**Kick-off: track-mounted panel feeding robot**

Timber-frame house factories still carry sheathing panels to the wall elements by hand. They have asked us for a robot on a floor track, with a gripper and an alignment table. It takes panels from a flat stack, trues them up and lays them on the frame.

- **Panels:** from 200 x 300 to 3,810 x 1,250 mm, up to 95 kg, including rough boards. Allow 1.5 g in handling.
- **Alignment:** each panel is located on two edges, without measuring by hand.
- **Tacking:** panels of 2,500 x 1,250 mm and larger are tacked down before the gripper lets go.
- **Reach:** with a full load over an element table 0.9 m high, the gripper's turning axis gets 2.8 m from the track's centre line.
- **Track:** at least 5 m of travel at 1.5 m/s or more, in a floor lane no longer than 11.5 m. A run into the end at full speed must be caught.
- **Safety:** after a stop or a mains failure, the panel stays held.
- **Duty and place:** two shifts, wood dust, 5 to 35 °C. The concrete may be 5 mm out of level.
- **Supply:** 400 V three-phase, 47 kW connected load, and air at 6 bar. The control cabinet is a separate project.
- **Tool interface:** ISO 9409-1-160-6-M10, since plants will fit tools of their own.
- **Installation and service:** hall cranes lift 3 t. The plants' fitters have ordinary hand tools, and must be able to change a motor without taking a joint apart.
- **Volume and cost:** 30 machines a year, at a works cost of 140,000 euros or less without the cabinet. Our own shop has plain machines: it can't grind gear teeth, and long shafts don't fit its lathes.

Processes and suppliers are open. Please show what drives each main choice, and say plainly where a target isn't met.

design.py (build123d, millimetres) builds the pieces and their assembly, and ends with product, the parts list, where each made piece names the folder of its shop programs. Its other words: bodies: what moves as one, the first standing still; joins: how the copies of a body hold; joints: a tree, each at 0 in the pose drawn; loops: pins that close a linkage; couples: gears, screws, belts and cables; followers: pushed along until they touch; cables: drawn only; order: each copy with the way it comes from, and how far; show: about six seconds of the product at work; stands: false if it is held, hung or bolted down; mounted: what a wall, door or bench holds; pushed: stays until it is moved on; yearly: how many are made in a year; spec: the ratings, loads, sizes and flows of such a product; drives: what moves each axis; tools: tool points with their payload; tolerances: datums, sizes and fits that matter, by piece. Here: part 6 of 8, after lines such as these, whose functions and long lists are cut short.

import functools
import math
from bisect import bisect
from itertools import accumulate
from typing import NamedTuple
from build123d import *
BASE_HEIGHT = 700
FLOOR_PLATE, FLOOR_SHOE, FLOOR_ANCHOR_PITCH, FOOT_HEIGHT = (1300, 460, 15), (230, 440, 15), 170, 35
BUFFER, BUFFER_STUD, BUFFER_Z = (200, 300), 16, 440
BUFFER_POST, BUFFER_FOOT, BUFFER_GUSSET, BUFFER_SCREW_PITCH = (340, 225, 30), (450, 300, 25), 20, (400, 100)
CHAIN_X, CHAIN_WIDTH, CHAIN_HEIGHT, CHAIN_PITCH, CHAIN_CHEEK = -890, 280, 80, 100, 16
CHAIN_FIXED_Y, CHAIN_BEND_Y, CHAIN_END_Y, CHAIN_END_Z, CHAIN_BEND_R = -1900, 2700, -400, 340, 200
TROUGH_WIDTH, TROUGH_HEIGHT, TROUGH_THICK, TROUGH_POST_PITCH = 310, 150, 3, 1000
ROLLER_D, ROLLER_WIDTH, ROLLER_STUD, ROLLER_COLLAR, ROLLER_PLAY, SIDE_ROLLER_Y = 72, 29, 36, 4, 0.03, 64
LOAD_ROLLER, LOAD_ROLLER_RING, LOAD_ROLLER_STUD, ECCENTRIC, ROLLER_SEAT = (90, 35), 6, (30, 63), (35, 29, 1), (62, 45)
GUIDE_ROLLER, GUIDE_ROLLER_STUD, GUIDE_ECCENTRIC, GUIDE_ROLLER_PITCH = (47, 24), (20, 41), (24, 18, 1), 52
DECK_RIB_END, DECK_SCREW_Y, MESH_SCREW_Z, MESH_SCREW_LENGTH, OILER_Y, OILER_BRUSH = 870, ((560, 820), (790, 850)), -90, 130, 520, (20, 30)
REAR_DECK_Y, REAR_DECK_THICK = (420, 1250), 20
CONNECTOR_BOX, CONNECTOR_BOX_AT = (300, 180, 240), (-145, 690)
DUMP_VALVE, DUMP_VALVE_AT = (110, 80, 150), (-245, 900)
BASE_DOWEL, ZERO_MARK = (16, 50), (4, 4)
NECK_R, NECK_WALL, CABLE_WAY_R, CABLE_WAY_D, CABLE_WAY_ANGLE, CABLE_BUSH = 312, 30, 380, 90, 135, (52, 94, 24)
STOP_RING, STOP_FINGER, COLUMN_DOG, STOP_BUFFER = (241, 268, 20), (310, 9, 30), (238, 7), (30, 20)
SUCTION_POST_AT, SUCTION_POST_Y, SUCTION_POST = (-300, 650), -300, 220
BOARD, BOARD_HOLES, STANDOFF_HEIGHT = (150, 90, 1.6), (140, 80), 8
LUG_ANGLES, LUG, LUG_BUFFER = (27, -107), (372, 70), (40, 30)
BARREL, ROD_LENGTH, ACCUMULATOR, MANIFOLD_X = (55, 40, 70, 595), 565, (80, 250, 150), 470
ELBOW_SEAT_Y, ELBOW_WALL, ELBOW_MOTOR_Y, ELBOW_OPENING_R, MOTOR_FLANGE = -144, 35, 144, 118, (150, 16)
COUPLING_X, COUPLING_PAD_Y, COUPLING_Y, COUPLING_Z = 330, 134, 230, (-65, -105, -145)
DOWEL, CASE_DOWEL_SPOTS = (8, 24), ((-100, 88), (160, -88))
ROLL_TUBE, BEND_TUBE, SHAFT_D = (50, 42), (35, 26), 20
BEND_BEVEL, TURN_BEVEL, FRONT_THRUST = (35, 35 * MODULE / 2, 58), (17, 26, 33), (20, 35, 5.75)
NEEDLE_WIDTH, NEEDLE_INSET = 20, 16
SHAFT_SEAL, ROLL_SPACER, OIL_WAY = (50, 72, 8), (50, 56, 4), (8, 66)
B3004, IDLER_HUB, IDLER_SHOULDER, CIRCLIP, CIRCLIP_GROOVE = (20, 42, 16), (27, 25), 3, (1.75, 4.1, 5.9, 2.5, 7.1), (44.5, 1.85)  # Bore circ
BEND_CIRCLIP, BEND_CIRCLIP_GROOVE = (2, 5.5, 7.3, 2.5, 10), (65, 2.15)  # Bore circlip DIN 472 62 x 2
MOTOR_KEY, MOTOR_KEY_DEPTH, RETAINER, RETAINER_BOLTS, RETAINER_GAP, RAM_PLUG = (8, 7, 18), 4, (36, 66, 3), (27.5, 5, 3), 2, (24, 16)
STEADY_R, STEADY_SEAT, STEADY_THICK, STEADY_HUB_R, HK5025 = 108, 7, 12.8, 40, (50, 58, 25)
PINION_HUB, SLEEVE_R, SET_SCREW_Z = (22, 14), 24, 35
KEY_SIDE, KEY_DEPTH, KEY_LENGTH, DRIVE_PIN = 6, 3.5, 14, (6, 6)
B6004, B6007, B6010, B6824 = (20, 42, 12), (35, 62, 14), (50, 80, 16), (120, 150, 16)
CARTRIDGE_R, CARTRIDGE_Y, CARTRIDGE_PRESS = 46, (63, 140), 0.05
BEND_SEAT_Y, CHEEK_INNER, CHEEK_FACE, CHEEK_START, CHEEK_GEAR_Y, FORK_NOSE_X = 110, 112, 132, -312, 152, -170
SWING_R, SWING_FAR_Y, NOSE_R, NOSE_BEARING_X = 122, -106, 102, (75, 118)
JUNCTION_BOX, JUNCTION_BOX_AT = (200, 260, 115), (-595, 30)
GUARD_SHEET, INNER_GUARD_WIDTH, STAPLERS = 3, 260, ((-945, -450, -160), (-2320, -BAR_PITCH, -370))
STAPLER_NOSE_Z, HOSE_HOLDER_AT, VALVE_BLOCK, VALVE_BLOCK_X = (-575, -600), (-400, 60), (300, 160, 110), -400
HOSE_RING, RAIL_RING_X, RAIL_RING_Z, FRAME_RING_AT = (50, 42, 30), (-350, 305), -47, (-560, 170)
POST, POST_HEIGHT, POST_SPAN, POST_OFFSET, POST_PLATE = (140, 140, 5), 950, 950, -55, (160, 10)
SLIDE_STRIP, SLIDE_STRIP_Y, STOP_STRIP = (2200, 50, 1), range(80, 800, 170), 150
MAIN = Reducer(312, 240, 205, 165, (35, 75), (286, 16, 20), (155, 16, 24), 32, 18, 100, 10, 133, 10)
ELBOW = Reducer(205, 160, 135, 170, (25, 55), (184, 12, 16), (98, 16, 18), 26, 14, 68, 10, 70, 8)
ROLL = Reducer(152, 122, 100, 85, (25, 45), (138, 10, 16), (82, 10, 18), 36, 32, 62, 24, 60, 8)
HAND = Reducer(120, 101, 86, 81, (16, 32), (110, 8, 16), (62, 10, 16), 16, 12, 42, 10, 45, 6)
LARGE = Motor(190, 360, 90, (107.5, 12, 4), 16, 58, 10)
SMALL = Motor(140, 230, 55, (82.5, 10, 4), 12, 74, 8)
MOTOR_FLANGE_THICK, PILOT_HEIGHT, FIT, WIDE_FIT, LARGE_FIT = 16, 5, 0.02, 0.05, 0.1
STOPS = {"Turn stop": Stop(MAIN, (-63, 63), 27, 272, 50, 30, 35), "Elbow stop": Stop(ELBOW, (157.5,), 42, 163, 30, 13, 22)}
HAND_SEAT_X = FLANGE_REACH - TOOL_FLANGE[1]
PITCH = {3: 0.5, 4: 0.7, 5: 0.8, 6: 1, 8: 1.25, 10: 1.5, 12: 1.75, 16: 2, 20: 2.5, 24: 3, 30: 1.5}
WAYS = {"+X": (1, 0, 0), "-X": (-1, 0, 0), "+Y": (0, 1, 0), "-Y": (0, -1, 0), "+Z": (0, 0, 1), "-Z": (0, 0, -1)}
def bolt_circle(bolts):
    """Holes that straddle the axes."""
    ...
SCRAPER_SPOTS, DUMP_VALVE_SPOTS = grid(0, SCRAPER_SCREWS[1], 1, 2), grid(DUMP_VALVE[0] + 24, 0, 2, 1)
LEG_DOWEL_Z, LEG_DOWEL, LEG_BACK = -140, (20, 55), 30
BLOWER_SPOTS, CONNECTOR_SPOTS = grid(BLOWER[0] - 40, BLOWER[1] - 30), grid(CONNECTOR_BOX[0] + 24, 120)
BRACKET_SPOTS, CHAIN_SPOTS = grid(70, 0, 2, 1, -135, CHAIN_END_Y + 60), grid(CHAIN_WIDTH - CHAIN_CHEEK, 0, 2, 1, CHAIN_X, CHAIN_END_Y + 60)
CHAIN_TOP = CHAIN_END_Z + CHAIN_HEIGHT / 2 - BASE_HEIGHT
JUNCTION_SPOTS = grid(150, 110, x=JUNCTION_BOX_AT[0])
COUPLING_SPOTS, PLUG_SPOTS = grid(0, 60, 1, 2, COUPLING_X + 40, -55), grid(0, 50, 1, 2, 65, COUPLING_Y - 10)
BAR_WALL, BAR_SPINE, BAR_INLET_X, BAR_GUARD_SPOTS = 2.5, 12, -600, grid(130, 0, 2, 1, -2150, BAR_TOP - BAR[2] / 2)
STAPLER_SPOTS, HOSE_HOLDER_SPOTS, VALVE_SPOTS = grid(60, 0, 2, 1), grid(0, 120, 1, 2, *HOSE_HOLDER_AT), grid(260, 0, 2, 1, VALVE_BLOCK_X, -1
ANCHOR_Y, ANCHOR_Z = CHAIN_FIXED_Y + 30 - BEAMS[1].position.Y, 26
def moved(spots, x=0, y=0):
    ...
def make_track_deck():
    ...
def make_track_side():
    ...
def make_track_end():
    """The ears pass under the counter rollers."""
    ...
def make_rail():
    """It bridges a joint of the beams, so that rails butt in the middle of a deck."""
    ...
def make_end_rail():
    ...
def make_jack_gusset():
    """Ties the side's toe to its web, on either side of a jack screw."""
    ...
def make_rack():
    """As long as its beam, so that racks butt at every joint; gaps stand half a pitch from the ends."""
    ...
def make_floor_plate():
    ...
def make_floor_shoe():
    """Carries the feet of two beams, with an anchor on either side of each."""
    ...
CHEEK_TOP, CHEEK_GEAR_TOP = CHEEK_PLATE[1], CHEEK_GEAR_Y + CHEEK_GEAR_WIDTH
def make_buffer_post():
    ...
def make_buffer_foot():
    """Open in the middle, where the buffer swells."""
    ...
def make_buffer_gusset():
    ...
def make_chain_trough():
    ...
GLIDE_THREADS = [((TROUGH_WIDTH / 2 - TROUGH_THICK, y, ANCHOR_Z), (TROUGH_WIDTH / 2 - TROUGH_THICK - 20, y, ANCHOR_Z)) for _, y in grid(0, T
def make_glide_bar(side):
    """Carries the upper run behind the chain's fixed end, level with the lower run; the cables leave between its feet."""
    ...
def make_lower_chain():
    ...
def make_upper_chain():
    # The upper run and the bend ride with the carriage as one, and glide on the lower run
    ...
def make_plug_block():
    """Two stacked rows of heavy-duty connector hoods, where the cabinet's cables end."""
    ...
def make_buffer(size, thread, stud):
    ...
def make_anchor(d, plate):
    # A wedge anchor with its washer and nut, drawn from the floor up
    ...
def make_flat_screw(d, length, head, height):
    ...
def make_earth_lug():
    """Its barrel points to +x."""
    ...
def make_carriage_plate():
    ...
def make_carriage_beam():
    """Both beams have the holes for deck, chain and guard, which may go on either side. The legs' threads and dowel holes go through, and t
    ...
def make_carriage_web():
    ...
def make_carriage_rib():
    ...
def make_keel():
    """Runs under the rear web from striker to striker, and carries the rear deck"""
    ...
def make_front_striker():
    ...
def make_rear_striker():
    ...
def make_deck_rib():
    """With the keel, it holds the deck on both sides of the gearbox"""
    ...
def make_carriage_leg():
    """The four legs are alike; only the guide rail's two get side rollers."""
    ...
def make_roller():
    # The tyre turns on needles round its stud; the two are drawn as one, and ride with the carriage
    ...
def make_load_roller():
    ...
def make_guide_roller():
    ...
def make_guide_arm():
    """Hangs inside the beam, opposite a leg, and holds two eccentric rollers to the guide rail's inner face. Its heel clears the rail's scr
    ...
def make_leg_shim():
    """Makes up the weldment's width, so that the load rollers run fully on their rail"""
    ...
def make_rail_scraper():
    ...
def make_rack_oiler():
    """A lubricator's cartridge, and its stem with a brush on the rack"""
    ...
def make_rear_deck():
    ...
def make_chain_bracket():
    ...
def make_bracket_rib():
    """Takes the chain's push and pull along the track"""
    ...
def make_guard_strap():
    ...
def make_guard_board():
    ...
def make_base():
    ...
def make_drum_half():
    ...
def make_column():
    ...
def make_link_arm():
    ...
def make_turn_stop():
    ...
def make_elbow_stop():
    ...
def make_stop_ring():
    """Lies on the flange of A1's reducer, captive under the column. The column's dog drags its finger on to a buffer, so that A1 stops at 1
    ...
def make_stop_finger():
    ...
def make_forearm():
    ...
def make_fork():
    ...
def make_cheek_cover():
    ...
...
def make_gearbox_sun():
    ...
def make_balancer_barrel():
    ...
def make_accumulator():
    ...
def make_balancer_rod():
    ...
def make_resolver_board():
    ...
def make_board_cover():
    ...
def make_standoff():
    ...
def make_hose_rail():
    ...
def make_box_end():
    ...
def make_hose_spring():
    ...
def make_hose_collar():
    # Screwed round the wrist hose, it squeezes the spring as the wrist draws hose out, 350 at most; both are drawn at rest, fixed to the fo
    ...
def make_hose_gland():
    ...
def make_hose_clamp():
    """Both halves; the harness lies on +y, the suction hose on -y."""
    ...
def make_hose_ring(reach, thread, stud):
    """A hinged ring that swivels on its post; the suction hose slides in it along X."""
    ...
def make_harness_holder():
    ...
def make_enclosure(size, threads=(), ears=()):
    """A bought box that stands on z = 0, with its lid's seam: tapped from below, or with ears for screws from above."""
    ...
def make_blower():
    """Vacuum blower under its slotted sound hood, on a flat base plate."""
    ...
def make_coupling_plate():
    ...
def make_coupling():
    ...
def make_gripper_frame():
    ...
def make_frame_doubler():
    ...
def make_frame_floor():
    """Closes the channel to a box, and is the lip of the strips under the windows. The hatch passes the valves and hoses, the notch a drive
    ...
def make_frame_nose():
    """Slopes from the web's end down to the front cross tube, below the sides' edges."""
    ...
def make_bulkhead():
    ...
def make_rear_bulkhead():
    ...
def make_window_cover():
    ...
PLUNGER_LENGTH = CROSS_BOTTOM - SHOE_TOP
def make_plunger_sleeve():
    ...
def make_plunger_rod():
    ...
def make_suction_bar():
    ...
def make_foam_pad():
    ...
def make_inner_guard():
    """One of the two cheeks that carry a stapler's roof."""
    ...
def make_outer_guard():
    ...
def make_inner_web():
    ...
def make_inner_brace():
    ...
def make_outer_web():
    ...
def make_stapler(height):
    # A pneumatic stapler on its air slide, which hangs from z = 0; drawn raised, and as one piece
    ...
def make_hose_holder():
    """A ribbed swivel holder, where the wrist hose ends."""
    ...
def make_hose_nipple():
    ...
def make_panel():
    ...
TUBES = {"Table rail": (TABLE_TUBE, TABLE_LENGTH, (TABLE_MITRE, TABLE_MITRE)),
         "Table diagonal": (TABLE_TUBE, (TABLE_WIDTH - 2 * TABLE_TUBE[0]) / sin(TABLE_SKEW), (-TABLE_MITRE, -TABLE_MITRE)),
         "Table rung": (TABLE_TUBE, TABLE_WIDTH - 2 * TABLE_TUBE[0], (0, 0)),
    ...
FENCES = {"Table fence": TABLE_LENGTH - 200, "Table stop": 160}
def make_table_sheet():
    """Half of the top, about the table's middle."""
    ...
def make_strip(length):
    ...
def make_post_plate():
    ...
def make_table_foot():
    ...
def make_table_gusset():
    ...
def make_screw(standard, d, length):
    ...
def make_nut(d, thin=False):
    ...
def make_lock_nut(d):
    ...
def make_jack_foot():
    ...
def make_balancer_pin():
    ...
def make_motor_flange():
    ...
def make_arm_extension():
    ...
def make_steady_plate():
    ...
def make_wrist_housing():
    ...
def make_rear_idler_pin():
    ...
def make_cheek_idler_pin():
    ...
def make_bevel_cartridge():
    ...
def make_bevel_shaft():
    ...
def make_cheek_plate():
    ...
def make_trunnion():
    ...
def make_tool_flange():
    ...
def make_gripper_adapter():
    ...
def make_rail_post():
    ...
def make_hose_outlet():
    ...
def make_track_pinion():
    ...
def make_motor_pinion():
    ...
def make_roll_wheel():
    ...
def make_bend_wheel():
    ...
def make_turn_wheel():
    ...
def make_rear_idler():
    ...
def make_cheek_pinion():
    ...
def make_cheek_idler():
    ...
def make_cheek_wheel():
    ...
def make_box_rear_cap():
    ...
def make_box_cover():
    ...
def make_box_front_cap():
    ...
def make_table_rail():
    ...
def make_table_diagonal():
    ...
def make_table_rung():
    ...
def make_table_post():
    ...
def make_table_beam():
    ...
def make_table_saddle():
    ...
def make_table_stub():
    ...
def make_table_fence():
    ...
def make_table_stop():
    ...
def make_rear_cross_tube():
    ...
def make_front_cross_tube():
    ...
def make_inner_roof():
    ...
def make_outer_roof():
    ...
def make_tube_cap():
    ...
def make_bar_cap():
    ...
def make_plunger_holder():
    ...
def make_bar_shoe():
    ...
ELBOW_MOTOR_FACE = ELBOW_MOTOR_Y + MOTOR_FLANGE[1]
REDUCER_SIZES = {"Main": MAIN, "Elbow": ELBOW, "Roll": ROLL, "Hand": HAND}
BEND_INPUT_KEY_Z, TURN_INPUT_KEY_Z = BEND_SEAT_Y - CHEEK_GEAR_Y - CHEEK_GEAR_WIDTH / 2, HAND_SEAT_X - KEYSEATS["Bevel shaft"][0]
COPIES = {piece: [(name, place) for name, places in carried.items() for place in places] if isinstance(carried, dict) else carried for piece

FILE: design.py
# Screws without a lock nut go in with thread locker, which also seals those that reach into a suction bar or a gear room; it isn't drawn
SCREWS = {
    "Rail screw": ("ISO4017", 16, 55), "Rack screw": ("ISO4762", 10, 55), "Jack screw": ("ISO4017", 24, 90), "Joint screw": ("ISO4017", 20, 40), "Buffer post screw": ("ISO4017", 20, 45),
    "Mesh screw": ("ISO4017", 12, MESH_SCREW_LENGTH), "Scraper screw": ("ISO4017", 6, 12), "Guide screw": ("ISO4762", 16, 80),
    "Leg screw": ("ISO4762", 16, 55), "Rear deck screw": ("ISO4762", 16, 45), "Gearbox screw": ("ISO4762", 12, 40), "Deck screw": ("ISO4762", 10, 25), "Bracket screw": ("ISO4017", 12, 25),
    "Chain screw": ("ISO4762", 8, 25), "Trough screw": ("ISO4762", 8, 20), "Strap screw": ("ISO4762", 8, 25), "Guard screw": ("ISO4017", 8, 40), "Foot screw": ("ISO4017", 24, 70), "Drum screw": ("ISO7380", 6, 12),
    "Large motor screw": ("ISO4762", 12, 35), "Small motor screw": ("ISO4762", 10, 30), "Main case screw": ("ISO4762", 16, 70), "Elbow case screw": ("ISO4762", 12, 55),
    "Roll case screw": ("ISO4762", 10, 35), "Hand case screw": ("ISO4762", 8, 30), "Main carrier screw": ("ISO4762", 16, 80), "Elbow carrier screw": ("ISO4762", 16, 70),
    "Roll carrier screw": ("ISO4762", 10, 45), "Bend carrier screw": ("ISO4762", 10, 35), "Tool flange screw": ("ISO4762", 10, 25), "Board screw": ("ISO4762", 3, 6),
    "Board cover screw": ("ISO4762", 5, 55), "Balancer screw": ("ISO4762", 20, 160), "Motor flange screw": ("ISO4762", 10, 35), "Long case screw": ("ISO4762", 8, 120),
    "Short case screw": ("ISO4762", 8, 90), "Extension screw": ("ISO4762", 10, 45), "Housing screw": ("ISO4762", 10, 100), "Cheek screw": ("ISO4762", 8, 25),
    "Cheek cover screw": ("ISO4762", 6, 20), "Rail post screw": ("ISO4762", 10, 120), "Junction screw": ("ISO4762", 6, 12), "Box end screw": ("ISO7380", 6, 16), "Box screw": ("ISO7380", 5, 12),
    "Coupling plate screw": ("ISO4762", 8, 16), "Plug hood screw": ("ISO4762", 6, 12), "Adapter screw": ("ISO4762", 10, 40), "Frame screw": ("ISO4762", 10, 35), "Window screw": ("ISO7380", 5, 16),
    "Holder screw": ("ISO4762", 8, 35), "Shoe screw": ("ISO4762", 8, 25), "Outer guard screw": ("ISO7380", 6, 10), "Stapler screw": ("ISO4762", 8, 12), "Valve screw": ("ISO4762", 8, 16), "Hose holder screw": ("ISO4762", 8, 25),
    "Input set screw": ("ISO4026", 8, 8), "Pinion set screw": ("ISO4026", 6, 10), "Earth screw": ("ISO4017", 8, 12), "Outlet screw": ("ISO4762", 5, 16),
    "Hose gland screw": ("ISO4762", 6, 20), "Hose clamp screw": ("ISO4762", 10, 90), "Harness screw": ("ISO4762", 6, 16),
    "Turn stop screw": ("ISO4762", 16, 90), "Elbow stop screw": ("ISO4762", 12, 70), "Retainer screw": ("ISO4762", 5, 16),
}
JUNCTION_THREADS = [(6, 12, x, y) for x, y in moved(JUNCTION_SPOTS, -JUNCTION_BOX_AT[0], -JUNCTION_BOX_AT[1])]
HOOD_THREADS = [(6, 12, 0, y) for _, y in moved(PLUG_SPOTS, 0, 10 - COUPLING_Y)]
VALVE_THREADS = [(8, 16, x - VALVE_BLOCK_X, 0) for x, _ in VALVE_SPOTS]


def placed(piece, shape=None):
    """All copies of a piece; a screw's shape comes from its standard."""
    shape = make_screw(*SCREWS[piece]) if shape is None else shape
    return [place * shape for _, place in COPIES[piece]]


if __name__ == "__main__":
    assembly = Compound(children=[
        *placed("Floor plate", make_floor_plate()),  # Floor plate
        *placed("Floor shoe", make_floor_shoe()),  # Floor shoe
        *placed("Floor anchor", make_anchor(20, FLOOR_PLATE[2] + FLOOR_SHOE[2])),  # Floor anchor
        *placed("Track deck", make_track_deck()),  # Track deck
        *placed("Track side", make_track_side()),  # Track side
        *placed("Track end", make_track_end()),  # Track end
        *placed("Rail", make_rail()),  # Rail
        *placed("End rail", make_end_rail()),  # End rail
        *placed("Rack", make_rack()),  # Rack
        *placed("Rail screw"),  # Rail screw
        *placed("Rack screw"),  # Rack screw
        *placed("Jack screw"),  # Jack screw
        *placed("Jack nut", make_nut(24)),  # Jack nut
        *placed("Jack foot", make_jack_foot()),  # Jack foot
        *placed("Jack lock nut", make_nut(24, thin=True)),  # Jack lock nut
        *placed("Jack gusset", make_jack_gusset()),  # Jack gusset
        *placed("Joint screw"),  # Joint screw
        *placed("Buffer post", make_buffer_post()),  # Buffer post
        *placed("Buffer foot", make_buffer_foot()),  # Buffer foot
        *placed("Buffer gusset", make_buffer_gusset()),  # Buffer gusset
        *placed("Buffer post screw"),  # Buffer post screw
        *placed("Track buffer", make_buffer(BUFFER, BUFFER_STUD, BUFFER_POST[2])),  # Track buffer
        *placed("Chain trough", make_chain_trough()),  # Chain trough
        *placed("Lower chain", make_lower_chain()),  # Lower chain
        *placed("Inner glide bar", make_glide_bar(1)),  # Inner glide bar
        *placed("Outer glide bar", make_glide_bar(-1)),  # Outer glide bar
        *placed("Plug block", make_plug_block()),  # Plug block
        *placed("Trough screw"),  # Trough screw
        *placed("Trough anchor", make_flat_screw(8, TROUGH_THICK, 16, 2.5)),  # Trough anchor
        *placed("Earth lug", make_earth_lug()),  # Earth lug
        *placed("Earth screw"),  # Earth screw
        *placed("Carriage plate", make_carriage_plate()),  # Carriage plate
        *placed("Carriage beam", make_carriage_beam()),  # Carriage beam
        *placed("Carriage web", make_carriage_web()),  # Carriage web
        *placed("Carriage rib", make_carriage_rib()),  # Carriage rib
        *placed("Keel", make_keel()),  # Keel
        *placed("Deck rib", make_deck_rib()),  # Deck rib
        *placed("Front striker", make_front_striker()),  # Front striker
        *placed("Rear striker", make_rear_striker()),  # Rear striker
        *placed("Carriage leg", make_carriage_leg()),  # Carriage leg
        *placed("Leg screw"),  # Leg screw
        *placed("Leg dowel", make_pin(*LEG_DOWEL)),  # Leg dowel
        *placed("Roller", make_roller()),  # Roller
        *placed("Load roller", make_load_roller()),  # Load roller
        *placed("Roller nut", make_nut(LOAD_ROLLER_STUD[0], thin=True)),  # Roller nut
        *placed("Guide arm", make_guide_arm()),  # Guide arm
        *placed("Guide screw"),  # Guide screw
        *placed("Guide dowel", make_pin(*LEG_DOWEL)),  # Guide dowel
        *placed("Guide roller", make_guide_roller()),  # Guide roller
        *placed("Guide nut", make_nut(GUIDE_ROLLER_STUD[0], thin=True)),  # Guide nut
        *placed("Leg shim", make_leg_shim()),  # Leg shim
        *placed("Rail scraper", make_rail_scraper()),  # Rail scraper
        *placed("Scraper screw"),  # Scraper screw
        *placed("Rear deck", make_rear_deck()),  # Rear deck
        *placed("Rear deck screw"),  # Rear deck screw
        *placed("Gearbox case", make_gearbox_case()),  # Gearbox case
        *placed("Gearbox sun", make_gearbox_sun()),  # Gearbox sun
        *placed("Gearbox output", make_gearbox_output()),  # Gearbox output
        *placed("Track pinion", make_track_pinion()),  # Track pinion
        *placed("Gearbox screw"),  # Gearbox screw
        *placed("Mesh screw"),  # Mesh screw
        *placed("Mesh nut", make_nut(12)),  # Mesh nut
        *placed("Rack oiler", make_rack_oiler()),  # Rack oiler
        *placed("Dump valve", make_enclosure(DUMP_VALVE, ears=DUMP_VALVE_SPOTS)),  # Dump valve
        *placed("Blower", make_blower()),  # Blower
        *placed("Connector box", make_enclosure(CONNECTOR_BOX, ears=CONNECTOR_SPOTS)),  # Connector box
        *placed("Deck screw"),  # Deck screw
        *placed("Chain bracket", make_chain_bracket()),  # Chain bracket
        *placed("Bracket rib", make_bracket_rib()),  # Bracket rib
        *placed("Bracket screw"),  # Bracket screw
        *placed("Upper chain", make_upper_chain()),  # Upper chain
        *placed("Chain screw"),  # Chain screw
        *placed("Guard strap", make_guard_strap()),  # Guard strap
        *placed("Strap screw"),  # Strap screw
        *placed("Guard board", make_guard_board()),  # Guard board
        *placed("Guard screw"),  # Guard screw
        *placed("Guard washer", make_ring(8.4, 24, 2)),  # Guard washer
        *placed("Guard nut", make_lock_nut(8)),  # Guard nut
        *placed("Base", make_base()),  # Base
        *placed("Foot screw"),  # Foot screw
        *placed("Base dowel", make_pin(*BASE_DOWEL)),  # Base dowel
        *placed("Base diamond pin", make_diamond_pin(*BASE_DOWEL)),  # Base diamond pin
        *placed("Drum half", make_drum_half()),  # Drum half
        *placed("Drum screw"),  # Drum screw
        *placed("Cable bush", make_ring(*CABLE_BUSH)),  # Cable bush
        *placed("Large motor case", make_motor_case(LARGE)),  # Large motor case
        *placed("Large motor stator", make_stator(LARGE)),  # Large motor stator
        *placed("Large motor brake", make_brake(LARGE)),  # Large motor brake
        *placed("Large motor resolver", make_resolver(LARGE)),  # Large motor resolver
        *placed("Large motor bearing", make_motor_bearing(LARGE)),  # Large motor bearing
        *placed("Large motor plug", make_motor_plug()),  # Large motor plug
        *placed("Large motor rotor", make_rotor(LARGE)),  # Large motor rotor
        *placed("Large motor screw"),  # Large motor screw
        *placed("Small motor case", make_motor_case(SMALL)),  # Small motor case
        *placed("Small motor stator", make_stator(SMALL)),  # Small motor stator
        *placed("Small motor brake", make_brake(SMALL)),  # Small motor brake
        *placed("Small motor resolver", make_resolver(SMALL)),  # Small motor resolver
        *placed("Small motor bearing", make_motor_bearing(SMALL)),  # Small motor bearing
        *placed("Small motor plug", make_motor_plug()),  # Small motor plug
        *placed("Small motor rotor", make_rotor(SMALL)),  # Small motor rotor
        *placed("Small motor screw"),  # Small motor screw

        *placed("Main reducer case", make_reducer_case(MAIN)),  # Main reducer case
        *placed("Main reducer bearing", make_main_bearing(MAIN)),  # Main reducer bearing
        *placed("Main reducer seal", make_reducer_seal(MAIN)),  # Main reducer seal
        *placed("Main reducer carrier", make_reducer_carrier(MAIN)),  # Main reducer carrier
        *placed("Main reducer disc", make_reducer_disc(MAIN)),  # Main reducer disc
        *placed("Main reducer crank", make_reducer_crank(MAIN)),  # Main reducer crank
        *placed("Main case screw"),  # Main case screw
        *placed("Elbow reducer case", make_reducer_case(ELBOW)),  # Elbow reducer case
        *placed("Elbow reducer bearing", make_main_bearing(ELBOW)),  # Elbow reducer bearing
        *placed("Elbow reducer seal", make_reducer_seal(ELBOW)),  # Elbow reducer seal
        *placed("Elbow reducer carrier", make_reducer_carrier(ELBOW)),  # Elbow reducer carrier
        *placed("Elbow reducer disc", make_reducer_disc(ELBOW)),  # Elbow reducer disc
        *placed("Elbow reducer crank", make_reducer_crank(ELBOW)),  # Elbow reducer crank
        *placed("Elbow case screw"),  # Elbow case screw
        *placed("Roll reducer case", make_reducer_case(ROLL)),  # Roll reducer case
        *placed("Roll reducer bearing", make_main_bearing(ROLL)),  # Roll reducer bearing
        *placed("Roll reducer seal", make_reducer_seal(ROLL)),  # Roll reducer seal
        *placed("Roll reducer carrier", make_reducer_carrier(ROLL)),  # Roll reducer carrier
        *placed("Roll reducer disc", make_reducer_disc(ROLL)),  # Roll reducer disc
        *placed("Roll reducer crank", make_reducer_crank(ROLL)),  # Roll reducer crank
        *placed("Roll case screw"),  # Roll case screw
        *placed("Hand reducer case", make_reducer_case(HAND)),  # Hand reducer case
        *placed("Hand reducer bearing", make_main_bearing(HAND)),  # Hand reducer bearing
        *placed("Hand reducer seal", make_reducer_seal(HAND)),  # Hand reducer seal
        *placed("Hand reducer carrier", make_reducer_carrier(HAND)),  # Hand reducer carrier
        *placed("Hand reducer disc", make_reducer_disc(HAND)),  # Hand reducer disc
        *placed("Hand reducer crank", make_reducer_crank(HAND)),  # Hand reducer crank
        *placed("Hand case screw"),  # Hand case screw
        *placed("Main input gear", make_input_gear(MAIN, 0)),  # Main input gear
        *placed("Elbow input gear", make_input_gear(ELBOW, ELBOW_SEAT_Y - ELBOW_MOTOR_FACE)),  # Elbow input gear
        *placed("Roll input gear", make_roll_input()),  # Roll input gear
        *placed("Bend input gear", make_input_gear(HAND, BEND_SEAT_Y - CHEEK_GEAR_TOP, BEND_INPUT_KEY_Z)),  # Bend input gear
        *placed("Turn input gear", make_input_gear(HAND, HAND_SEAT_X - TURN_BEVEL[0], TURN_INPUT_KEY_Z, HAND_SEAT_X - NOSE_BEARING_X[1])),  # Turn input gear
        *placed("Input set screw"),  # Input set screw
        *placed("Column", make_column()),  # Column
        *placed("Main carrier screw"),  # Main carrier screw
        *placed("Turn stop", make_turn_stop()),  # Turn stop
        *placed("Turn stop screw"),  # Turn stop screw
        *placed("Elbow stop", make_elbow_stop()),  # Elbow stop
        *placed("Elbow stop screw"),  # Elbow stop screw
        *placed("Stop buffer", make_buffer(STOP_BUFFER, 8, 10)),  # Stop buffer
        *placed("Stop ring", make_stop_ring()),  # Stop ring
        *placed("Stop finger", make_stop_finger()),  # Stop finger
        *placed("Standoff", make_standoff()),  # Standoff
        *placed("Resolver board", make_resolver_board()),  # Resolver board
        *placed("Board screw"),  # Board screw
        *placed("Board cover", make_board_cover()),  # Board cover
        *placed("Board cover screw"),  # Board cover screw
        *placed("Balancer pin", make_balancer_pin()),  # Balancer pin
        *placed("Balancer screw"),  # Balancer screw
        *placed("Balancer barrel", make_balancer_barrel()),  # Balancer barrel
        *placed("Accumulator", make_accumulator()),  # Accumulator
        *placed("Balancer rod", make_balancer_rod()),  # Balancer rod
        *placed("Link arm", make_link_arm()),  # Link arm
        *placed("Shoulder buffer", make_buffer(LUG_BUFFER, 8, 15)),  # Shoulder buffer
        *placed("Hose gland", make_hose_gland()),  # Hose gland
        *placed("Hose gland screw"),  # Hose gland screw
        *placed("Hose clamp", make_hose_clamp()),  # Hose clamp
        *placed("Hose clamp screw"),  # Hose clamp screw
        *placed("Suction post", make_hose_ring(SUCTION_POST, 16, 20)),  # Suction post
        *placed("Hose ring", make_hose_ring(HOSE_RING[0], 8, 16)),  # Hose ring
        *placed("Hose ring nut", make_lock_nut(8)),  # Hose ring nut
        *placed("Harness holder", make_harness_holder()),  # Harness holder
        *placed("Harness screw"),  # Harness screw
        *placed("Forearm", make_forearm()),  # Forearm
        *placed("Elbow washer", make_ring(17, 30, 3)),  # Elbow washer
        *placed("Elbow carrier screw"),  # Elbow carrier screw
        *placed("Motor flange", make_motor_flange()),  # Motor flange
        *placed("Motor flange screw"),  # Motor flange screw
        *placed("Gear case", make_gear_case()),  # Gear case
        *placed("Case dowel", make_pin(*DOWEL)),  # Case dowel
        *placed("Case diamond pin", make_diamond_pin(*DOWEL)),  # Case diamond pin
        *placed("Long case screw"),  # Long case screw
        *placed("Short case screw"),  # Short case screw
        *placed("Arm extension", make_arm_extension()),  # Arm extension
        *placed("Extension screw"),  # Extension screw
        *placed("Wrist housing", make_wrist_housing()),  # Wrist housing
        *placed("Housing screw"),  # Housing screw
        *placed("Roll carrier screw"),  # Roll carrier screw
        *placed("Steady plate", make_steady_plate()),  # Steady plate
        *placed("Steady bearing", make_ring(HK5025[0] + 0.05, *HK5025[1:])),  # Steady bearing
        *placed("Motor pinion", make_motor_pinion()),  # Motor pinion
        *placed("Motor key", make_motor_key()),  # Motor key
        *placed("Pinion set screw"),  # Pinion set screw
        *placed("Rear idler pin", make_rear_idler_pin()),  # Rear idler pin
        *placed("Rear idler", make_rear_idler()),  # Rear idler
        *placed("Idler bearing inner", make_bearing(B3004)[0]),  # Idler bearing inner
        *placed("Idler bearing outer", make_bearing(B3004)[1]),  # Idler bearing outer
        *placed("Idler circlip", make_circlip(CIRCLIP, CIRCLIP_GROOVE)),  # Idler circlip
        *placed("Idler screw", make_flat_screw(6, 10, 24, 3)),  # Idler screw
        *placed("Roll tube", make_roll_tube()),  # Roll tube
        *placed("Roll wheel", make_roll_wheel()),  # Roll wheel
        *placed("Roll seal", make_shaft_seal()),  # Roll seal
        *placed("Roll spacer", make_ring(ROLL_SPACER[0] + 0.1, *ROLL_SPACER[1:])),  # Roll spacer
        *placed("Large needle bearing", make_ring(BEND_TUBE[0] + 0.05, ROLL_TUBE[1] + 2 * FIT, NEEDLE_WIDTH)),  # Large needle bearing
        *placed("Bend tube", make_bend_tube()),  # Bend tube
        *placed("Bend wheel", make_bend_wheel()),  # Bend wheel
        *placed("Small needle bearing", make_ring(SHAFT_D + 0.05, BEND_TUBE[1] + 2 * FIT, NEEDLE_WIDTH)),  # Small needle bearing
        *placed("Turn shaft", make_turn_shaft()),  # Turn shaft
        *placed("Turn wheel", make_turn_wheel()),  # Turn wheel
        *placed("Large thrust bearing", make_ring(BEND_TUBE[0] + 0.1, 52, 3.95)),  # Large thrust bearing
        *placed("Small thrust bearing", make_ring(SHAFT_D + 0.1, 35, 3.95)),  # Small thrust bearing
        *placed("Tube pin", make_pin(*DRIVE_PIN)),  # Tube pin
        *placed("Shaft pin", make_pin(DRIVE_PIN[0], 16)),  # Shaft pin
        *placed("Roll bearing inner", make_bearing(B6010)[0]),  # Roll bearing inner
        *placed("Roll bearing outer", make_bearing(B6010)[1]),  # Roll bearing outer
        *placed("Bend bearing inner", make_bearing(B6007)[0]),  # Bend bearing inner
        *placed("Bend bearing outer", make_bearing(B6007)[1]),  # Bend bearing outer
        *placed("Bend circlip", make_circlip(BEND_CIRCLIP, BEND_CIRCLIP_GROOVE)),  # Bend circlip
        *placed("Bend bevel", make_bevel(BEND_BEVEL, BEND_TUBE[0])),  # Bend bevel
        *placed("Bend bevel wheel", make_bevel(BEND_BEVEL, SHAFT_D)),  # Bend bevel wheel
        *placed("Bevel shim", make_ring(BEND_TUBE[0] + 0.1, 42, 2)),  # Bevel shim
        *placed("Front thrust bearing", make_ring(SHAFT_D + 0.1, *FRONT_THRUST[1:])),  # Front thrust bearing
        *placed("Short spacer", make_ring(SHAFT_D + 0.1, 25, CARTRIDGE_Y[0] - BEND_BEVEL[2])),  # Short spacer
        *placed("Long spacer", make_ring(SHAFT_D + 0.1, 25, CARTRIDGE_Y[0] - TURN_BEVEL[2])),  # Long spacer
        *placed("Gear spacer", make_ring(SHAFT_D + 0.1, 25, CHEEK_GEAR_Y - CARTRIDGE_Y[1])),  # Gear spacer
        *placed("Turn bevel", make_bevel(TURN_BEVEL, SHAFT_D)),  # Turn bevel
        *placed("Fork", make_fork()),  # Fork
        *placed("Bevel cartridge", make_bevel_cartridge()),  # Bevel cartridge
        *placed("Bevel shaft", make_bevel_shaft()),  # Bevel shaft
        *placed("Cheek pinion", make_cheek_pinion()),  # Cheek pinion
        *placed("Cheek idler pin", make_cheek_idler_pin()),  # Cheek idler pin
        *placed("Cheek idler", make_cheek_idler()),  # Cheek idler
        *placed("Cheek wheel", make_cheek_wheel()),  # Cheek wheel
        *placed("Cheek plate", make_cheek_plate()),  # Cheek plate
        *placed("Trunnion", make_trunnion()),  # Trunnion
        *placed("Cheek screw"),  # Cheek screw
        *placed("Bend carrier screw"),  # Bend carrier screw
        *placed("Cheek cover", make_cheek_cover()),  # Cheek cover
        *placed("Cheek cover screw"),  # Cheek cover screw
        *placed("Oil plug", make_oil_plug()),  # Oil plug
        *placed("Key", make_key()),  # Key
        *placed("Small bearing inner", make_bearing(B6004)[0]),  # Small bearing inner
        *placed("Small bearing outer", make_bearing(B6004)[1]),  # Small bearing outer
        *placed("Swing body", make_swing_body()),  # Swing body
        *placed("Nose spacer", make_ring(SHAFT_D + 0.1, 25, NOSE_BEARING_X[0] - TURN_BEVEL[2])),  # Nose spacer
        *placed("Bearing spacer", make_ring(SHAFT_D + 0.1, 25, NOSE_BEARING_X[1] - NOSE_BEARING_X[0] - 2 * B6004[2])),  # Bearing spacer
        *placed("Bearing retainer", make_bearing_retainer()),  # Bearing retainer
        *placed("Retainer screw"),  # Retainer screw
        *placed("Ram plug", make_screw("ISO4026", *RAM_PLUG)),  # Ram plug
        *placed("Swing bearing inner", make_bearing(B6824)[0]),  # Swing bearing inner
        *placed("Swing bearing outer", make_bearing(B6824)[1]),  # Swing bearing outer
        *placed("Tool flange", make_tool_flange()),  # Tool flange
        *placed("Tool flange screw"),  # Tool flange screw
        *placed("Tool dowel", make_pin(10, 30)),  # Tool dowel
        *placed("Rail post", make_rail_post()),  # Rail post
        *placed("Hose rail", make_hose_rail()),  # Hose rail
        *placed("Rail post screw"),  # Rail post screw
        *placed("Junction box", make_enclosure(JUNCTION_BOX, JUNCTION_THREADS)),  # Junction box
        *placed("Junction screw"),  # Junction screw
        *placed("Box end", make_box_end()),  # Box end
        *placed("Box end screw"),  # Box end screw
        *placed("Box end nut", make_lock_nut(6)),  # Box end nut
        *placed("Hose spring", make_hose_spring()),  # Hose spring
        *placed("Hose collar", make_hose_collar()),  # Hose collar
        *placed("Hose outlet", make_hose_outlet()),  # Hose outlet
        *placed("Outlet screw"),  # Outlet screw
        *placed("Box rear cap", make_box_rear_cap()),  # Box rear cap
        *placed("Box cover", make_box_cover()),  # Box cover
        *placed("Box front cap", make_box_front_cap()),  # Box front cap
        *placed("Box screw"),  # Box screw
        *placed("Box nut", make_lock_nut(5)),  # Box nut
        *placed("Coupling plate", make_coupling_plate()),  # Coupling plate
        *placed("Coupling plate screw"),  # Coupling plate screw
        *placed("Coupling", make_coupling()),  # Coupling
        *placed("Coupling nut", make_nut(20)),  # Coupling nut
        *placed("Plug hood", make_enclosure((70, 90, 125), HOOD_THREADS)),  # Plug hood
        *placed("Plug hood screw"),  # Plug hood screw
        *placed("Gripper adapter", make_gripper_adapter()),  # Gripper adapter
        *placed("Adapter screw"),  # Adapter screw
        *placed("Gripper frame", make_gripper_frame()),  # Gripper frame
        *placed("Frame doubler", make_frame_doubler()),  # Frame doubler
        *placed("Frame floor", make_frame_floor()),  # Frame floor
        *placed("Frame nose", make_frame_nose()),  # Frame nose
        *placed("Bulkhead", make_bulkhead()),  # Bulkhead
        *placed("Rear bulkhead", make_rear_bulkhead()),  # Rear bulkhead
        *placed("Adapter dowel", make_pin(*DOWEL)),  # Adapter dowel
        *placed("Adapter diamond pin", make_diamond_pin(*DOWEL)),  # Adapter diamond pin
        *placed("Frame screw"),  # Frame screw
        *placed("Rear cross tube", make_rear_cross_tube()),  # Rear cross tube
        *placed("Front cross tube", make_front_cross_tube()),  # Front cross tube
        *placed("Tube cap", make_tube_cap()),  # Tube cap
        *placed("Window cover", make_window_cover()),  # Window cover
        *placed("Window screw"),  # Window screw
        *placed("Window nut", make_lock_nut(5)),  # Window nut
        *placed("Plunger holder", make_plunger_holder()),  # Plunger holder
        *placed("Holder screw"),  # Holder screw
        *placed("Plunger sleeve", make_plunger_sleeve()),  # Plunger sleeve
        *placed("Plunger rod", make_plunger_rod()),  # Plunger rod
        *placed("Bar shoe", make_bar_shoe()),  # Bar shoe
        *placed("Shoe screw"),  # Shoe screw
        *placed("Suction bar", make_suction_bar()),  # Suction bar
        *placed("Bar cap", make_bar_cap()),  # Bar cap
        *placed("Foam pad", make_foam_pad()),  # Foam pad
        *placed("Hose nipple", make_hose_nipple()),  # Hose nipple
        *placed("Inner guard", make_inner_guard()),  # Inner guard
        *placed("Inner roof", make_inner_roof()),  # Inner roof
        *placed("Outer guard", make_outer_guard()),  # Outer guard
        *placed("Outer roof", make_outer_roof()),  # Outer roof
        *placed("Inner web", make_inner_web()),  # Inner web
        *placed("Inner brace", make_inner_brace()),  # Inner brace
        *placed("Outer web", make_outer_web()),  # Outer web
        *placed("Outer guard screw"),  # Outer guard screw
        *placed("Inner stapler", make_stapler(STAPLERS[0][2] - GUARD_SHEET - STAPLER_NOSE_Z[0])),  # Inner stapler
        *placed("Outer stapler", make_stapler(STAPLERS[1][2] - GUARD_SHEET - STAPLER_NOSE_Z[1])),  # Outer stapler
        *placed("Stapler screw"),  # Stapler screw
        *placed("Hose holder", make_hose_holder()),  # Hose holder
        *placed("Hose protector", make_ring(87.92, 108, 45)),  # Hose protector
        *placed("Valve block", make_enclosure(VALVE_BLOCK, VALVE_THREADS)),  # Valve block
        *placed("Valve screw"),  # Valve screw
        *placed("Hose holder screw"),  # Hose holder screw
        *placed("Hose holder nut", make_lock_nut(8)),  # Hose holder nut
        *placed("Panel", make_panel()),  # Panel
        *placed("Table rail", make_table_rail()),  # Table rail
        *placed("Table diagonal", make_table_diagonal()),  # Table diagonal
        *placed("Table rung", make_table_rung()),  # Table rung
        *placed("Table sheet", make_table_sheet()),  # Table sheet
        *placed("Table fence", make_table_fence()),  # Table fence
        *placed("Table stop", make_table_stop()),  # Table stop
        *placed("Slide strip", make_strip(SLIDE_STRIP[0])),  # Slide strip
        *placed("Stop strip", make_strip(STOP_STRIP)),  # Stop strip
        *placed("Table foot", make_table_foot()),  # Table foot
        *placed("Table anchor", make_anchor(12, POST_PLATE[1])),  # Table anchor
        *placed("Post plate", make_post_plate()),  # Post plate
        *placed("Table post", make_table_post()),  # Table post
        *placed("Table beam", make_table_beam()),  # Table beam
        *placed("Table gusset", make_table_gusset()),  # Table gusset
        *placed("Table saddle", make_table_saddle()),  # Table saddle
        *placed("Table stub", make_table_stub()),  # Table stub
    ])


# ---- What each piece is
BLACK, DARK, WHITE, GREY, BLUE = "#17191c paint", "#26282b paint", "white paint", "#c9d2d6 paint", "#1d3f9c paint"
MADE = [
    ("mild steel S235", DARK, ["Floor plate", "Track deck", "Track side", "Track end", "Jack foot", "Buffer post", "Rear deck", "Chain bracket", "Guard strap"]),
    ("galvanised steel DX51D", "#3a3d40 paint", ["Chain trough"]),
    ("steel C45", "steel", ["Rail", "Rack"]),
    ("ductile iron", BLACK, ["Carriage leg", "Base", "Column", "Link arm", "Fork", "Swing body"]),
    ("aluminium A356", BLACK, ["Forearm", "Cheek cover"]),
    ("aluminium 6061-T6", BLACK, ["Motor flange", "Gear case", "Arm extension", "Gripper adapter", "Rail post"]),
    ("aluminium 7075-T6", BLACK, ["Wrist housing"]),
    ("steel DC01", BLACK, ["Drum half", "Box end", "Box rear cap", "Box cover", "Box front cap"]),
    ("mild steel S235", BLACK, ["Carriage plate", "Carriage beam", "Carriage web", "Carriage rib", "Coupling plate"]),
    ("case-hardening steel 16MnCr5", "steel", list(GEARS)),
    ("alloy steel 42CrMo4", "steel", ["Balancer pin", "Rear idler pin", "Cheek idler pin", "Roll tube", "Bend tube", "Turn shaft", "Bevel shaft"]),
    ("steel C45", "steel", ["Bevel cartridge", "Cheek plate", "Trunnion"]),
    ("steel C45", "blackened steel", ["Tool flange"]),
    ("stainless steel 304", "stainless steel", ["Hose rail"]),
    ("spring steel", "steel", ["Hose spring"]),
    ("acetal (POM)", "black plastic", ["Hose outlet"]),
    ("PA12", "black plastic", ["Board cover"]),
    ("FR4", "green plastic", ["Resolver board"]),
    ("plywood", "#4a423c paint", ["Guard board"]),
    ("aluminium 5052-H32", WHITE, ["Gripper frame", "Frame doubler", "Tube cap", "Inner guard", "Inner roof", "Outer guard", "Outer roof"]),
    ("aluminium 5052-H32", "#3b4046 paint", ["Window cover"]),
    ("aluminium 6063-T6", WHITE, ["Rear cross tube", "Front cross tube"]),
    ("aluminium 6061-T6", BLUE, ["Plunger holder", "Bar shoe"]),
    ("aluminium 6063-T6", "aluminium", ["Suction bar"]),
    ("aluminium 5052-H32", "aluminium", ["Bar cap"]),
    ("foam", "black rubber", ["Foam pad"]),
    ("mild steel S235", GREY, [*TUBES, *FENCES, "Post plate", "Table gusset"]),
    ("mild steel S235", "#5d656b paint", ["Table sheet"]),
    ("mild steel S235", GREY, ["Table foot"]),
    ("mild steel S235", DARK, ["Bracket rib"]),
    ("aluminium 6061-T6", "aluminium", ["Steady plate"]),
    ("aluminium 5052-H32", WHITE, ["Inner web", "Outer web"]),
    ("steel C45", "steel", ["End rail"]),
    ("mild steel S235", DARK, ["Floor shoe", "Jack gusset", "Buffer foot", "Buffer gusset"]),
    ("mild steel S235", BLACK, ["Keel", "Deck rib", "Front striker", "Rear striker"]),
    ("stainless steel 304", "stainless steel", ["Leg shim", "Rail scraper", "Bearing retainer"]),
    ("mild steel S235", BLACK, [*STOPS, "Stop ring", "Stop finger"]),
    ("aluminium 5052-H32", WHITE, ["Frame floor", "Frame nose", "Bulkhead", "Rear bulkhead", "Inner brace"]),
    ("structural steel S355", BLACK, ["Guide arm"]),
]


def thread(male, d, start, end, pitch=None):
    return {"male": male, "d": d, "pitch": pitch or PITCH[d], "from": list(start), "to": list(end)}


def from_below(holes):
    """Tapped holes (thread, depth, x, y) that open at z = 0."""
    return [thread(False, d, (x, y, 0), (x, y, depth)) for d, depth, x, y in holes]


def unit(name, parts, finish="steel", material="steel"):
    """The parts of one bought unit; each is its grams, or (grams, more words)."""
    return {piece: {"bought": name, "finish": finish, "material": material, "grams": part[0], **part[1]} if isinstance(part, tuple) else {"bought": name, "finish": finish, "material": material, "grams": part}
            for piece, part in parts.items()}


def motor(size, name, grams):
    looks = {"case": {"finish": BLACK, "material": "aluminium"}, "stator": {"finish": "copper"}, "plug": {"finish": "nickel"}}
    return unit(name, {f"{size} motor {part}": (g, looks.get(part, {})) for part, g in zip(("case", "stator", "rotor", "brake", "resolver", "bearing", "plug"), grams)})


def reducer(size, name, grams, inputs):
    looks = {"case": {"finish": BLACK}, "carrier": {"threads": from_below(carrier_threads(REDUCER_SIZES[size]))}, "seal": {"finish": "black rubber", "material": "rubber NBR"}}
    return unit(name, {**{f"{size} reducer {part}": (g, looks.get(part, {})) for part, g in zip(("case", "carrier", "disc", "crank", "bearing", "seal"), grams)}, **inputs})


def stud(d, length):
    return {"threads": [thread(True, d, (0, 0, 0), (0, 0, -length))]}


def set_screw_way(start=0):
    return {"threads": [thread(False, 8, (0, SLEEVE_R, start + SET_SCREW_Z), (0, LARGE.shaft_r, start + SET_SCREW_Z))]}


PLASTIC = dict(finish="black plastic", material="PA6-GF30")
BOUGHT = {
    **{piece: {"bought": f"{standard} M{d}x{length}", "finish": "zinc steel" if standard == "ISO4017" or piece.startswith(("Box", "Window", "Shoe", "Outer", "Stapler")) else "blackened steel"}
       for piece, (standard, d, length) in SCREWS.items()},
    "Jack nut": {"bought": "ISO4032 M24"}, "Jack lock nut": {"bought": "ISO4035 M24"}, "Mesh nut": {"bought": "ISO4032 M12"}, "Base dowel": {"bought": "ISO2338 16x50"},
    "Coupling nut": {"bought": "ISO4032 M20"}, "Elbow washer": {"bought": "ISO7089 M16"},
    **{piece: {"bought": f"ISO7040 M{d}"} for piece, d in (("Guard nut", 8), ("Hose holder nut", 8), ("Hose ring nut", 8), ("Box end nut", 6), ("Box nut", 5), ("Window nut", 5))},
    "Tube pin": {"bought": "ISO2338 6x6"}, "Shaft pin": {"bought": "ISO2338 6x16"}, "Tool dowel": {"bought": "ISO2338 10x30"}, "Leg dowel": {"bought": "ISO2338 20x55"},
    "Guide dowel": {"bought": "ISO2338 20x55"}, "Guide nut": {"bought": "ISO4035 M20x1.5"},
    **{piece: {"bought": "ISO2338 8x24"} for piece in ("Case dowel", "Adapter dowel")},
    **unit("diamond dowel pin 16 x 50, hardened and ground, shank p6", {"Base diamond pin": 61}), **unit("diamond dowel pin 8 x 24, hardened and ground, shank p6", {"Case diamond pin": 7, "Adapter diamond pin": 7}),
    "Small bearing inner": {"bought": "BEARING 6004"}, "Small bearing outer": {"bought": "BEARING 6004"},  # The sealed kind, 2RS
    **unit("large washer ISO7093 M8, 24 x 2", {"Guard washer": 6}, "zinc steel"), **unit("flat-head retaining screw M6 x 10, head 24 x 3", {"Idler screw": (13, stud(6, 10))}, "blackened steel"),
    # The anchors are drawn and weighed from the floor up
    **unit("wedge anchor M20 with washer and nut", {"Floor anchor": 180}, "zinc steel"), **unit("wedge anchor M12 with washer and nut", {"Table anchor": 45}, "zinc steel"),
    **unit("flat-head concrete anchor 8", {"Trough anchor": 5}, "zinc steel"),
    **unit("tubular cable lug M8 for 10 mm2", {"Earth lug": 6}, "tin", "copper"),
    **unit("ground spacer ring 20 x 25 x 5", {"Short spacer": 7}), **unit("ground spacer ring 20 x 25 x 12", {"Gear spacer": 16}), **unit("ground spacer ring 20 x 25 x 30", {"Long spacer": 41}),
    **unit("shim pack 35 x 42, 2 thick, chosen to set the bevels' backlash", {"Bevel shim": 7}),
    **unit("ground spacer ring 20 x 25 x 42", {"Nose spacer": 58}), **unit("ground spacer ring 20 x 25 x 19", {"Bearing spacer": 26}), **unit("ground spacer ring 50 x 56 x 4", {"Roll spacer": 16}),
    **unit("feather key 8 x 7 x 18, round ends", {"Motor key": 7}), **unit("bore circlip DIN 472 42 x 1.75, groove 44.5 x 1.85", {"Idler circlip": 5.4}, "blackened steel", "spring steel"),
    **unit("double-row angular contact ball bearing 3004, 20 x 42 x 16", {"Idler bearing inner": 30, "Idler bearing outer": 60}),
    **unit("rotary shaft seal 50 x 72 x 8, type A, nbr", {"Roll seal": 37}, "black rubber", "rubber"), **unit("sealing plug M24 with hexagon socket", {"Ram plug": (45, stud(*RAM_PLUG))}, "blackened steel"),
    **unit("feather key 6 x 6 x 14, round ends", {"Key": 4}),
    **unit("ball bearing 6010, 50 x 80 x 16", {"Roll bearing inner": 90, "Roll bearing outer": 170}),
    **unit("sealed ball bearing 6007-2RS, 35 x 62 x 14", {"Bend bearing inner": 50, "Bend bearing outer": 105}), **unit("bore circlip DIN 472 62 x 2, groove 65 x 2.15", {"Bend circlip": 12}, "blackened steel", "spring steel"),
    **unit("sealed thin-section ball bearing 6824-2RS, 120 x 150 x 16", {"Swing bearing inner": 220, "Swing bearing outer": 340}),
    **unit("sealed drawn cup needle bearing HK 3520-2RS, 35 x 42 x 20", {"Large needle bearing": 44}), **unit("sealed drawn cup needle bearing HK 2020-2RS, 20 x 26 x 20", {"Small needle bearing": 24}),
    **unit("axial needle bearing AXK 3552 with its washers, 35 x 52 x 4", {"Large thrust bearing": 30}), **unit("axial needle bearing AXK 2035 with its washers, 20 x 35 x 4", {"Small thrust bearing": 16}),
    **unit("axial needle bearing AXK 2035 with its hardened washers AS and LS, 20 x 35 x 5.75", {"Front thrust bearing": 24}), **unit("drawn cup needle bearing HK 5025, 50 x 58 x 25", {"Steady bearing": 90}),
    **unit("stud type track roller 72 x 29, screw-in stud M24 x 36", {"Roller": (1000, stud(24, ROLLER_STUD))}),
    **unit("stud type roller follower 90 x 35 with eccentric collar, stud M30 x 1.5, C 78 kN", {"Load roller": (2100, {"threads": [thread(True, 30, *[(0, ECCENTRIC[2], -z) for z in (ECCENTRIC[1], LOAD_ROLLER_STUD[1])])]})}),
    **unit("thin hexagon nut ISO 8675 M30 x 1.5", {"Roller nut": (110, {"threads": from_below([(30, 15, 0, 0)])})}, "zinc steel"),
    **unit("stud type roller follower 47 x 24 with eccentric collar, stud M20 x 1.5, C 28 kN",
           {"Guide roller": (450, {"threads": [thread(True, 20, *[(0, GUIDE_ECCENTRIC[2], -z) for z in (GUIDE_ECCENTRIC[1], GUIDE_ROLLER_STUD[1])], 1.5)]})}),
    **unit("single-point lubricator 125 ml with stem and rack brush, M24", {"Rack oiler": (520, stud(24, REAR_DECK_THICK))}, "#8d9296 paint", "aluminium"),
    **unit("two-channel safety dump valve 24 V 6 W, 10 bar, vents when dead", {"Dump valve": 1900}, "#30343a paint", "aluminium"),
    **{piece: {"bought": f"glide bar on feet for the chain's trough, {hand} hand", "finish": "aluminium", "material": "aluminium", "grams": 3200, "threads": [thread(False, 8, *[(side * x, y, z) for x, y, z in ends]) for ends in GLIDE_THREADS]}
       for piece, hand, side in (("Inner glide bar", "right", 1), ("Outer glide bar", "left", -1))},
    **motor("Large", "servo motor 400 V 7.7 kW at 3000 rpm, 4500 rpm top, 37 Nm at standstill, 120 Nm peak, 28 A, with 24 V brake and resolver", (15500, 13500, 9800, 5200, 400, 300, 180)),
    **motor("Small", "servo motor 400 V 4 kW at 4500 rpm, 6000 rpm top, 12 Nm at standstill, 32 Nm peak, 12 A, with 24 V brake and resolver", (5600, 4100, 3000, 1400, 250, 220, 180)),
    # The reducers come filled with grease, and with seals and bearings for their input gears, which aren't drawn
    **reducer("Main", "sealed cycloidal reducer 9000 Nm with its input gear, on taper roller bearings for 34 kNm of tilt, 78 peak", (84000, 74000, 21000, 3900, 3800, 200), {"Main input gear": (1150, set_screw_way())}),
    **reducer("Elbow", "sealed cycloidal reducer 8500 Nm with its input gear", (36000, 32400, 9500, 1700, 1800, 130), {"Elbow input gear": (2300, set_screw_way(ELBOW_SEAT_Y - ELBOW_MOTOR_FACE))}),
    **reducer("Roll", "sealed hollow cycloidal reducer 2700 Nm with its input gear", (11000, 8400, 2400, 330, 600, 55), {"Roll input gear": 480}),
    **reducer("Hand", "sealed cycloidal reducer 2000 Nm with its input gear", (7300, 5800, 1800, 300, 420, 45), {"Bend input gear": 360, "Turn input gear": 520}),
    **unit("planetary gearbox 10:1, 800 Nm", {"Gearbox case": (32000, {"finish": BLACK, "threads": from_below([(12, 24, *spot) for spot in bolt_circle(LARGE.bolts)])}), "Gearbox sun": (700, set_screw_way()), "Gearbox output": 8700}),
    **unit("lapped spiral bevel gearbox set 1:1, 35 teeth, module 2.5, 91 mm over the tips", {"Bend bevel": 480, "Bend bevel wheel": 500}), **unit("lapped spiral bevel gearbox set 1:1, 52 mm", {"Turn bevel": 130}),
    **unit("hydropneumatic counterbalance cylinder 80/40 x 420, 170 bar, 45 to 64 kN, with bearing eyes and two gas accumulators", {
        "Balancer barrel": (31000, {"threads": [thread(False, 24, (MANIFOLD_X - 25, 0, side * ACCUMULATOR[2]), (MANIFOLD_X + 5, 0, side * ACCUMULATOR[2])) for side in (-1, 1)]}),
        "Accumulator": (8000, stud(24, 20)), "Balancer rod": (8900, {"finish": "chrome"})}, BLACK),
    **unit("cellular polyurethane buffer 200 x 300, M16, 12 kJ", {"Track buffer": (5500, stud(BUFFER_STUD, BUFFER_POST[2]))}, "black rubber", "polyurethane"),
    # A crash at speed crushes these, while the brakes and the reducer's wind-up take the rest; they are then renewed.
    **unit("polyurethane buffer 40 x 30, M8", {"Shoulder buffer": (60, stud(8, 15))}, "black rubber", "polyurethane"), **unit("polyurethane buffer 30 x 20, M8", {"Stop buffer": (28, stud(8, 10))}, "black rubber", "polyurethane"),
    **unit("gliding energy chain 280 x 80, pitch 100, R200", {
        "Lower chain": (22000, {"threads": [thread(False, 8, *[(side * x, CHAIN_FIXED_Y + 30, ANCHOR_Z) for x in (TROUGH_WIDTH / 2 - TROUGH_THICK, CHAIN_WIDTH / 2 - 10)]) for side in (-1, 1)]}),
        "Upper chain": (18000, {"threads": [thread(False, 8, (x - CHAIN_X, y, CHAIN_TOP + BASE_HEIGHT), (x - CHAIN_X, y, CHAIN_TOP + BASE_HEIGHT - 20)) for x, y in CHAIN_SPOTS]})}, **PLASTIC),
    **unit("heavy-duty connector block, four hoods size 24B, 500 V 80 A", {"Plug block": 4800}, "#8d9296 paint", "aluminium"),
    **unit("terminal enclosure 300 x 180 x 240, IP65, with connectors", {"Connector box": 9500}, BLACK, "aluminium"),
    **unit("field bus junction box 24 V, IP67", {"Junction box": (2600, {"threads": from_below(JUNCTION_THREADS)})}, "#9fb0b3 paint", "aluminium"),
    **unit("heavy-duty connector hood size 10B", {"Plug hood": (650, {"threads": from_below(HOOD_THREADS)})}, BLACK, "aluminium"),
    **unit("valve terminal 24 V 20 W: three bistable vacuum valves with vacuum switches, and two air valves", {"Valve block": (4200, {"threads": from_below(VALVE_THREADS)})}, "#30343a paint", "aluminium"),
    **unit("two-stage side channel vacuum blower 400 V 4 kW, 0.4 bar, with filter, relief valve and non-return valve, in a sound hood", {"Blower": 58000}, BLACK, "aluminium"),
    **unit("push-in bulkhead coupling M20", {"Coupling": (160, stud(20, 28))}, "nickel", "brass"),
    **unit("male-female hexagon standoff M3 x 8", {"Standoff": (2, {"threads": [thread(True, 3, (0, 0, 0), (0, 0, -6)), thread(False, 3, (0, 0, STANDOFF_HEIGHT), (0, 0, STANDOFF_HEIGHT - 6))]})}, "brass", "brass"),
    **unit("spring plunger for suction tools, M24 sleeve, M12 rod, 50 stroke", {"Plunger sleeve": (230, stud(24, 60)),
           "Plunger rod": (260, {"threads": [thread(True, 12, (0, 0, -PLUNGER_LENGTH), (0, 0, -PLUNGER_LENGTH - 13))]})}, "zinc steel"),
    **unit("oil plug M10 with sealing collar", {"Oil plug": (10, stud(10, 12))}, "zinc steel"),
    **unit("hose nipple M20 for 20 mm hose", {"Hose nipple": (70, stud(20, BAR_SPINE))}, "brass", "brass"),
    **{piece: {"bought": f"pneumatic stapler 6 bar with contact trip, on a {slide} air slide with spring return", "finish": "aluminium", "material": "aluminium", "grams": grams, "threads": [thread(False, 8, (x, y, 0), (x, y, -12)) for x, y in STAPLER_SPOTS]}
       for piece, slide, grams in (("Inner stapler", "long", 4600), ("Outer stapler", "short", 3500))},
    **unit("swivel hose holder NW52", {"Hose holder": 2400}, **PLASTIC), **unit("hose protector clamp NW88, in two screwed halves", {"Hose protector": 150}, "#1b5fd0 plastic", "PA6"),

    **unit("hose collar NW52, in two screwed halves", {"Hose collar": 170}, **PLASTIC), **unit("flanged hose gland NW52", {"Hose gland": 190}, **PLASTIC),
    **unit("hinged hose holder NW52", {"Harness holder": 90}, **PLASTIC), **unit("twin hose clamp 56 and 60, in two halves", {"Hose clamp": 380}, **PLASTIC),
    **unit("swivel hose ring 66 on a post 220 long, M16", {"Suction post": (620, stud(16, 20))}, "black plastic", "aluminium"),
    **unit("swivel hose ring 66, M8", {"Hose ring": (95, stud(8, 16))}, "black plastic", "aluminium"),
    **unit("self-adhesive UHMW-PE slide tape 50 x 1, 2200 long", {"Slide strip": 105}, "black plastic", "HDPE"), **unit("self-adhesive UHMW-PE slide tape 50 x 1, 150 long", {"Stop strip": 7}, "black plastic", "HDPE"),
    **unit("split rubber cable bush 52 x 94 x 24", {"Cable bush": 130}, "black rubber", "rubber NBR"),
    **unit("OSB panel 2500 x 1250 x 15", {"Panel": (29000, {"prop": True})}, "#b9763a paint", "plywood"),
}
PIECES = {**{piece: {"folder": piece.lower().replace(" ", "_"), "material": material, "finish": finish} for material, finish, pieces in MADE for piece in pieces}, **BOUGHT}


def names(piece, *bodies):
    """The piece's copies, or those that the given bodies carry."""
    return [f"{piece}-{k}" for k, (body, _) in enumerate(COPIES[piece], 1) if not bodies or body in bodies]


def place_of(copy):
    piece, number = copy.rsplit("-", 1)
    return COPIES[piece][int(number) - 1][1]


def point(frame, x=0, y=0, z=0):
    return [round(v, 3) for v in (frame * Pos(x, y, z)).position]


def heading(frame, way):
    return [round(v, 6) + 0 for v in (frame * Pos(*WAYS[way])).position - frame.position]


BODIES = {}
for piece, copies in COPIES.items():
    for number, (name, _) in enumerate(copies, 1):
        BODIES.setdefault(name, []).append(f"{piece}-{number}")


# ---- Joins
def joined(how, first, second):
    """Each of the first copies to one of the second, shared out evenly in their order."""
    first, second = [names(side) if isinstance(side, str) else side for side in (first, second)]
    return [[copy, second[k * len(second) // len(first)], how] for k, copy in enumerate(first)]


def in_body(how, piece, host):
    """Each copy to the host's copy that the same body carries."""
    return [[copy, names(host, body)[0], how] for copy, (body, _) in zip(names(piece), COPIES[piece]) if names(host, body)]


INNER_SEATS = [*["Bevel shaft-1"] * 2, *["Bevel shaft-2"] * 2, "Bend input gear-1", *["Bevel shaft-3"] * 2, *["Turn input gear-1"] * 2]
OUTER_SEATS = [*["Bevel cartridge-1"] * 2, *["Bevel cartridge-2"] * 2, "Cheek plate-1", *["Trunnion-1"] * 2, *["Swing body-1"] * 2]
# Keys (P9) and pins (m6) are drawn at their nominal sizes
PRESSED = [("Track pinion", "Gearbox output"), ("Roll wheel", "Roll tube"), ("Bend wheel", "Bend tube"), ("Turn wheel", "Turn shaft"),
           ("Roll input gear", "Roll tube"), ("Bend bevel", "Bend tube"), ("Bend bevel wheel", "Bevel shaft"), ("Turn bevel", "Turn shaft"), ("Turn bevel", "Bevel shaft"), ("Cheek pinion", "Bevel shaft"),
           ("Cheek wheel", "Bend input gear"), ("Cheek wheel", "Bevel shaft"), ("Turn bevel", "Turn input gear"),
           ("Steady plate", "Arm extension"), ("Steady bearing", "Steady plate"), ("Cable bush", "Base"), ("Cable bush", "Column"),
           ("Key", "Bevel shaft"), ("Key", "Bend input gear"), ("Key", "Turn input gear"), ("Tube pin", "Roll tube"), ("Tube pin", "Bend tube"), ("Shaft pin", "Turn shaft"),
           ("Large needle bearing", "Roll tube"), ("Small needle bearing", "Bend tube"), ("Roll bearing inner", "Roll tube"), ("Roll bearing outer", "Forearm"),
           ("Bend bearing inner", "Bend tube"), ("Bend bearing outer", "Roll reducer case"), ("Swing bearing inner", "Trunnion"), ("Swing bearing outer", "Swing body"),
           ("Rear idler pin", "Forearm"), ("Cheek idler pin", "Fork"), ("Bevel cartridge", "Fork"), ("Tool dowel", "Tool flange"),
           ("Case dowel", "Forearm"), ("Case diamond pin", "Forearm"), ("Roll seal", "Forearm"), ("Motor key", "Small motor rotor"), ("Idler bearing outer", "Rear idler"), ("Idler bearing outer", "Cheek idler")]
JOINS = [
    # The anchors don't merely rest: each is set in the concrete, which isn't drawn
    *joined("rests", "Floor anchor", "Floor shoe"), *joined("rests", "Trough anchor", "Chain trough"), *joined("rests", "Table anchor", "Table foot"),
    *joined("weld", "Track side", "Track deck"), *joined("weld", "Track end", "Track deck"),
    *joined("weld", "Track side", "Track end"), *joined("weld", "Jack gusset", "Track side"), *joined("weld", "Floor shoe", "Floor plate"),
    *[[foot, min(names("Floor shoe"), key=lambda shoe: (place_of(shoe).position - place_of(foot).position).length), "weld"] for foot in names("Jack foot")],
    *joined("weld", "Buffer post", "Buffer foot"), *joined("weld", "Buffer gusset", "Buffer post"), *joined("weld", "Buffer gusset", "Buffer foot"),
    *joined("weld", ["Carriage plate-1", *names("Carriage web"), "Front striker-1", "Rear striker-1"], "Keel"), *joined("weld", ["Carriage web-1", "Carriage beam-2"], "Deck rib"),
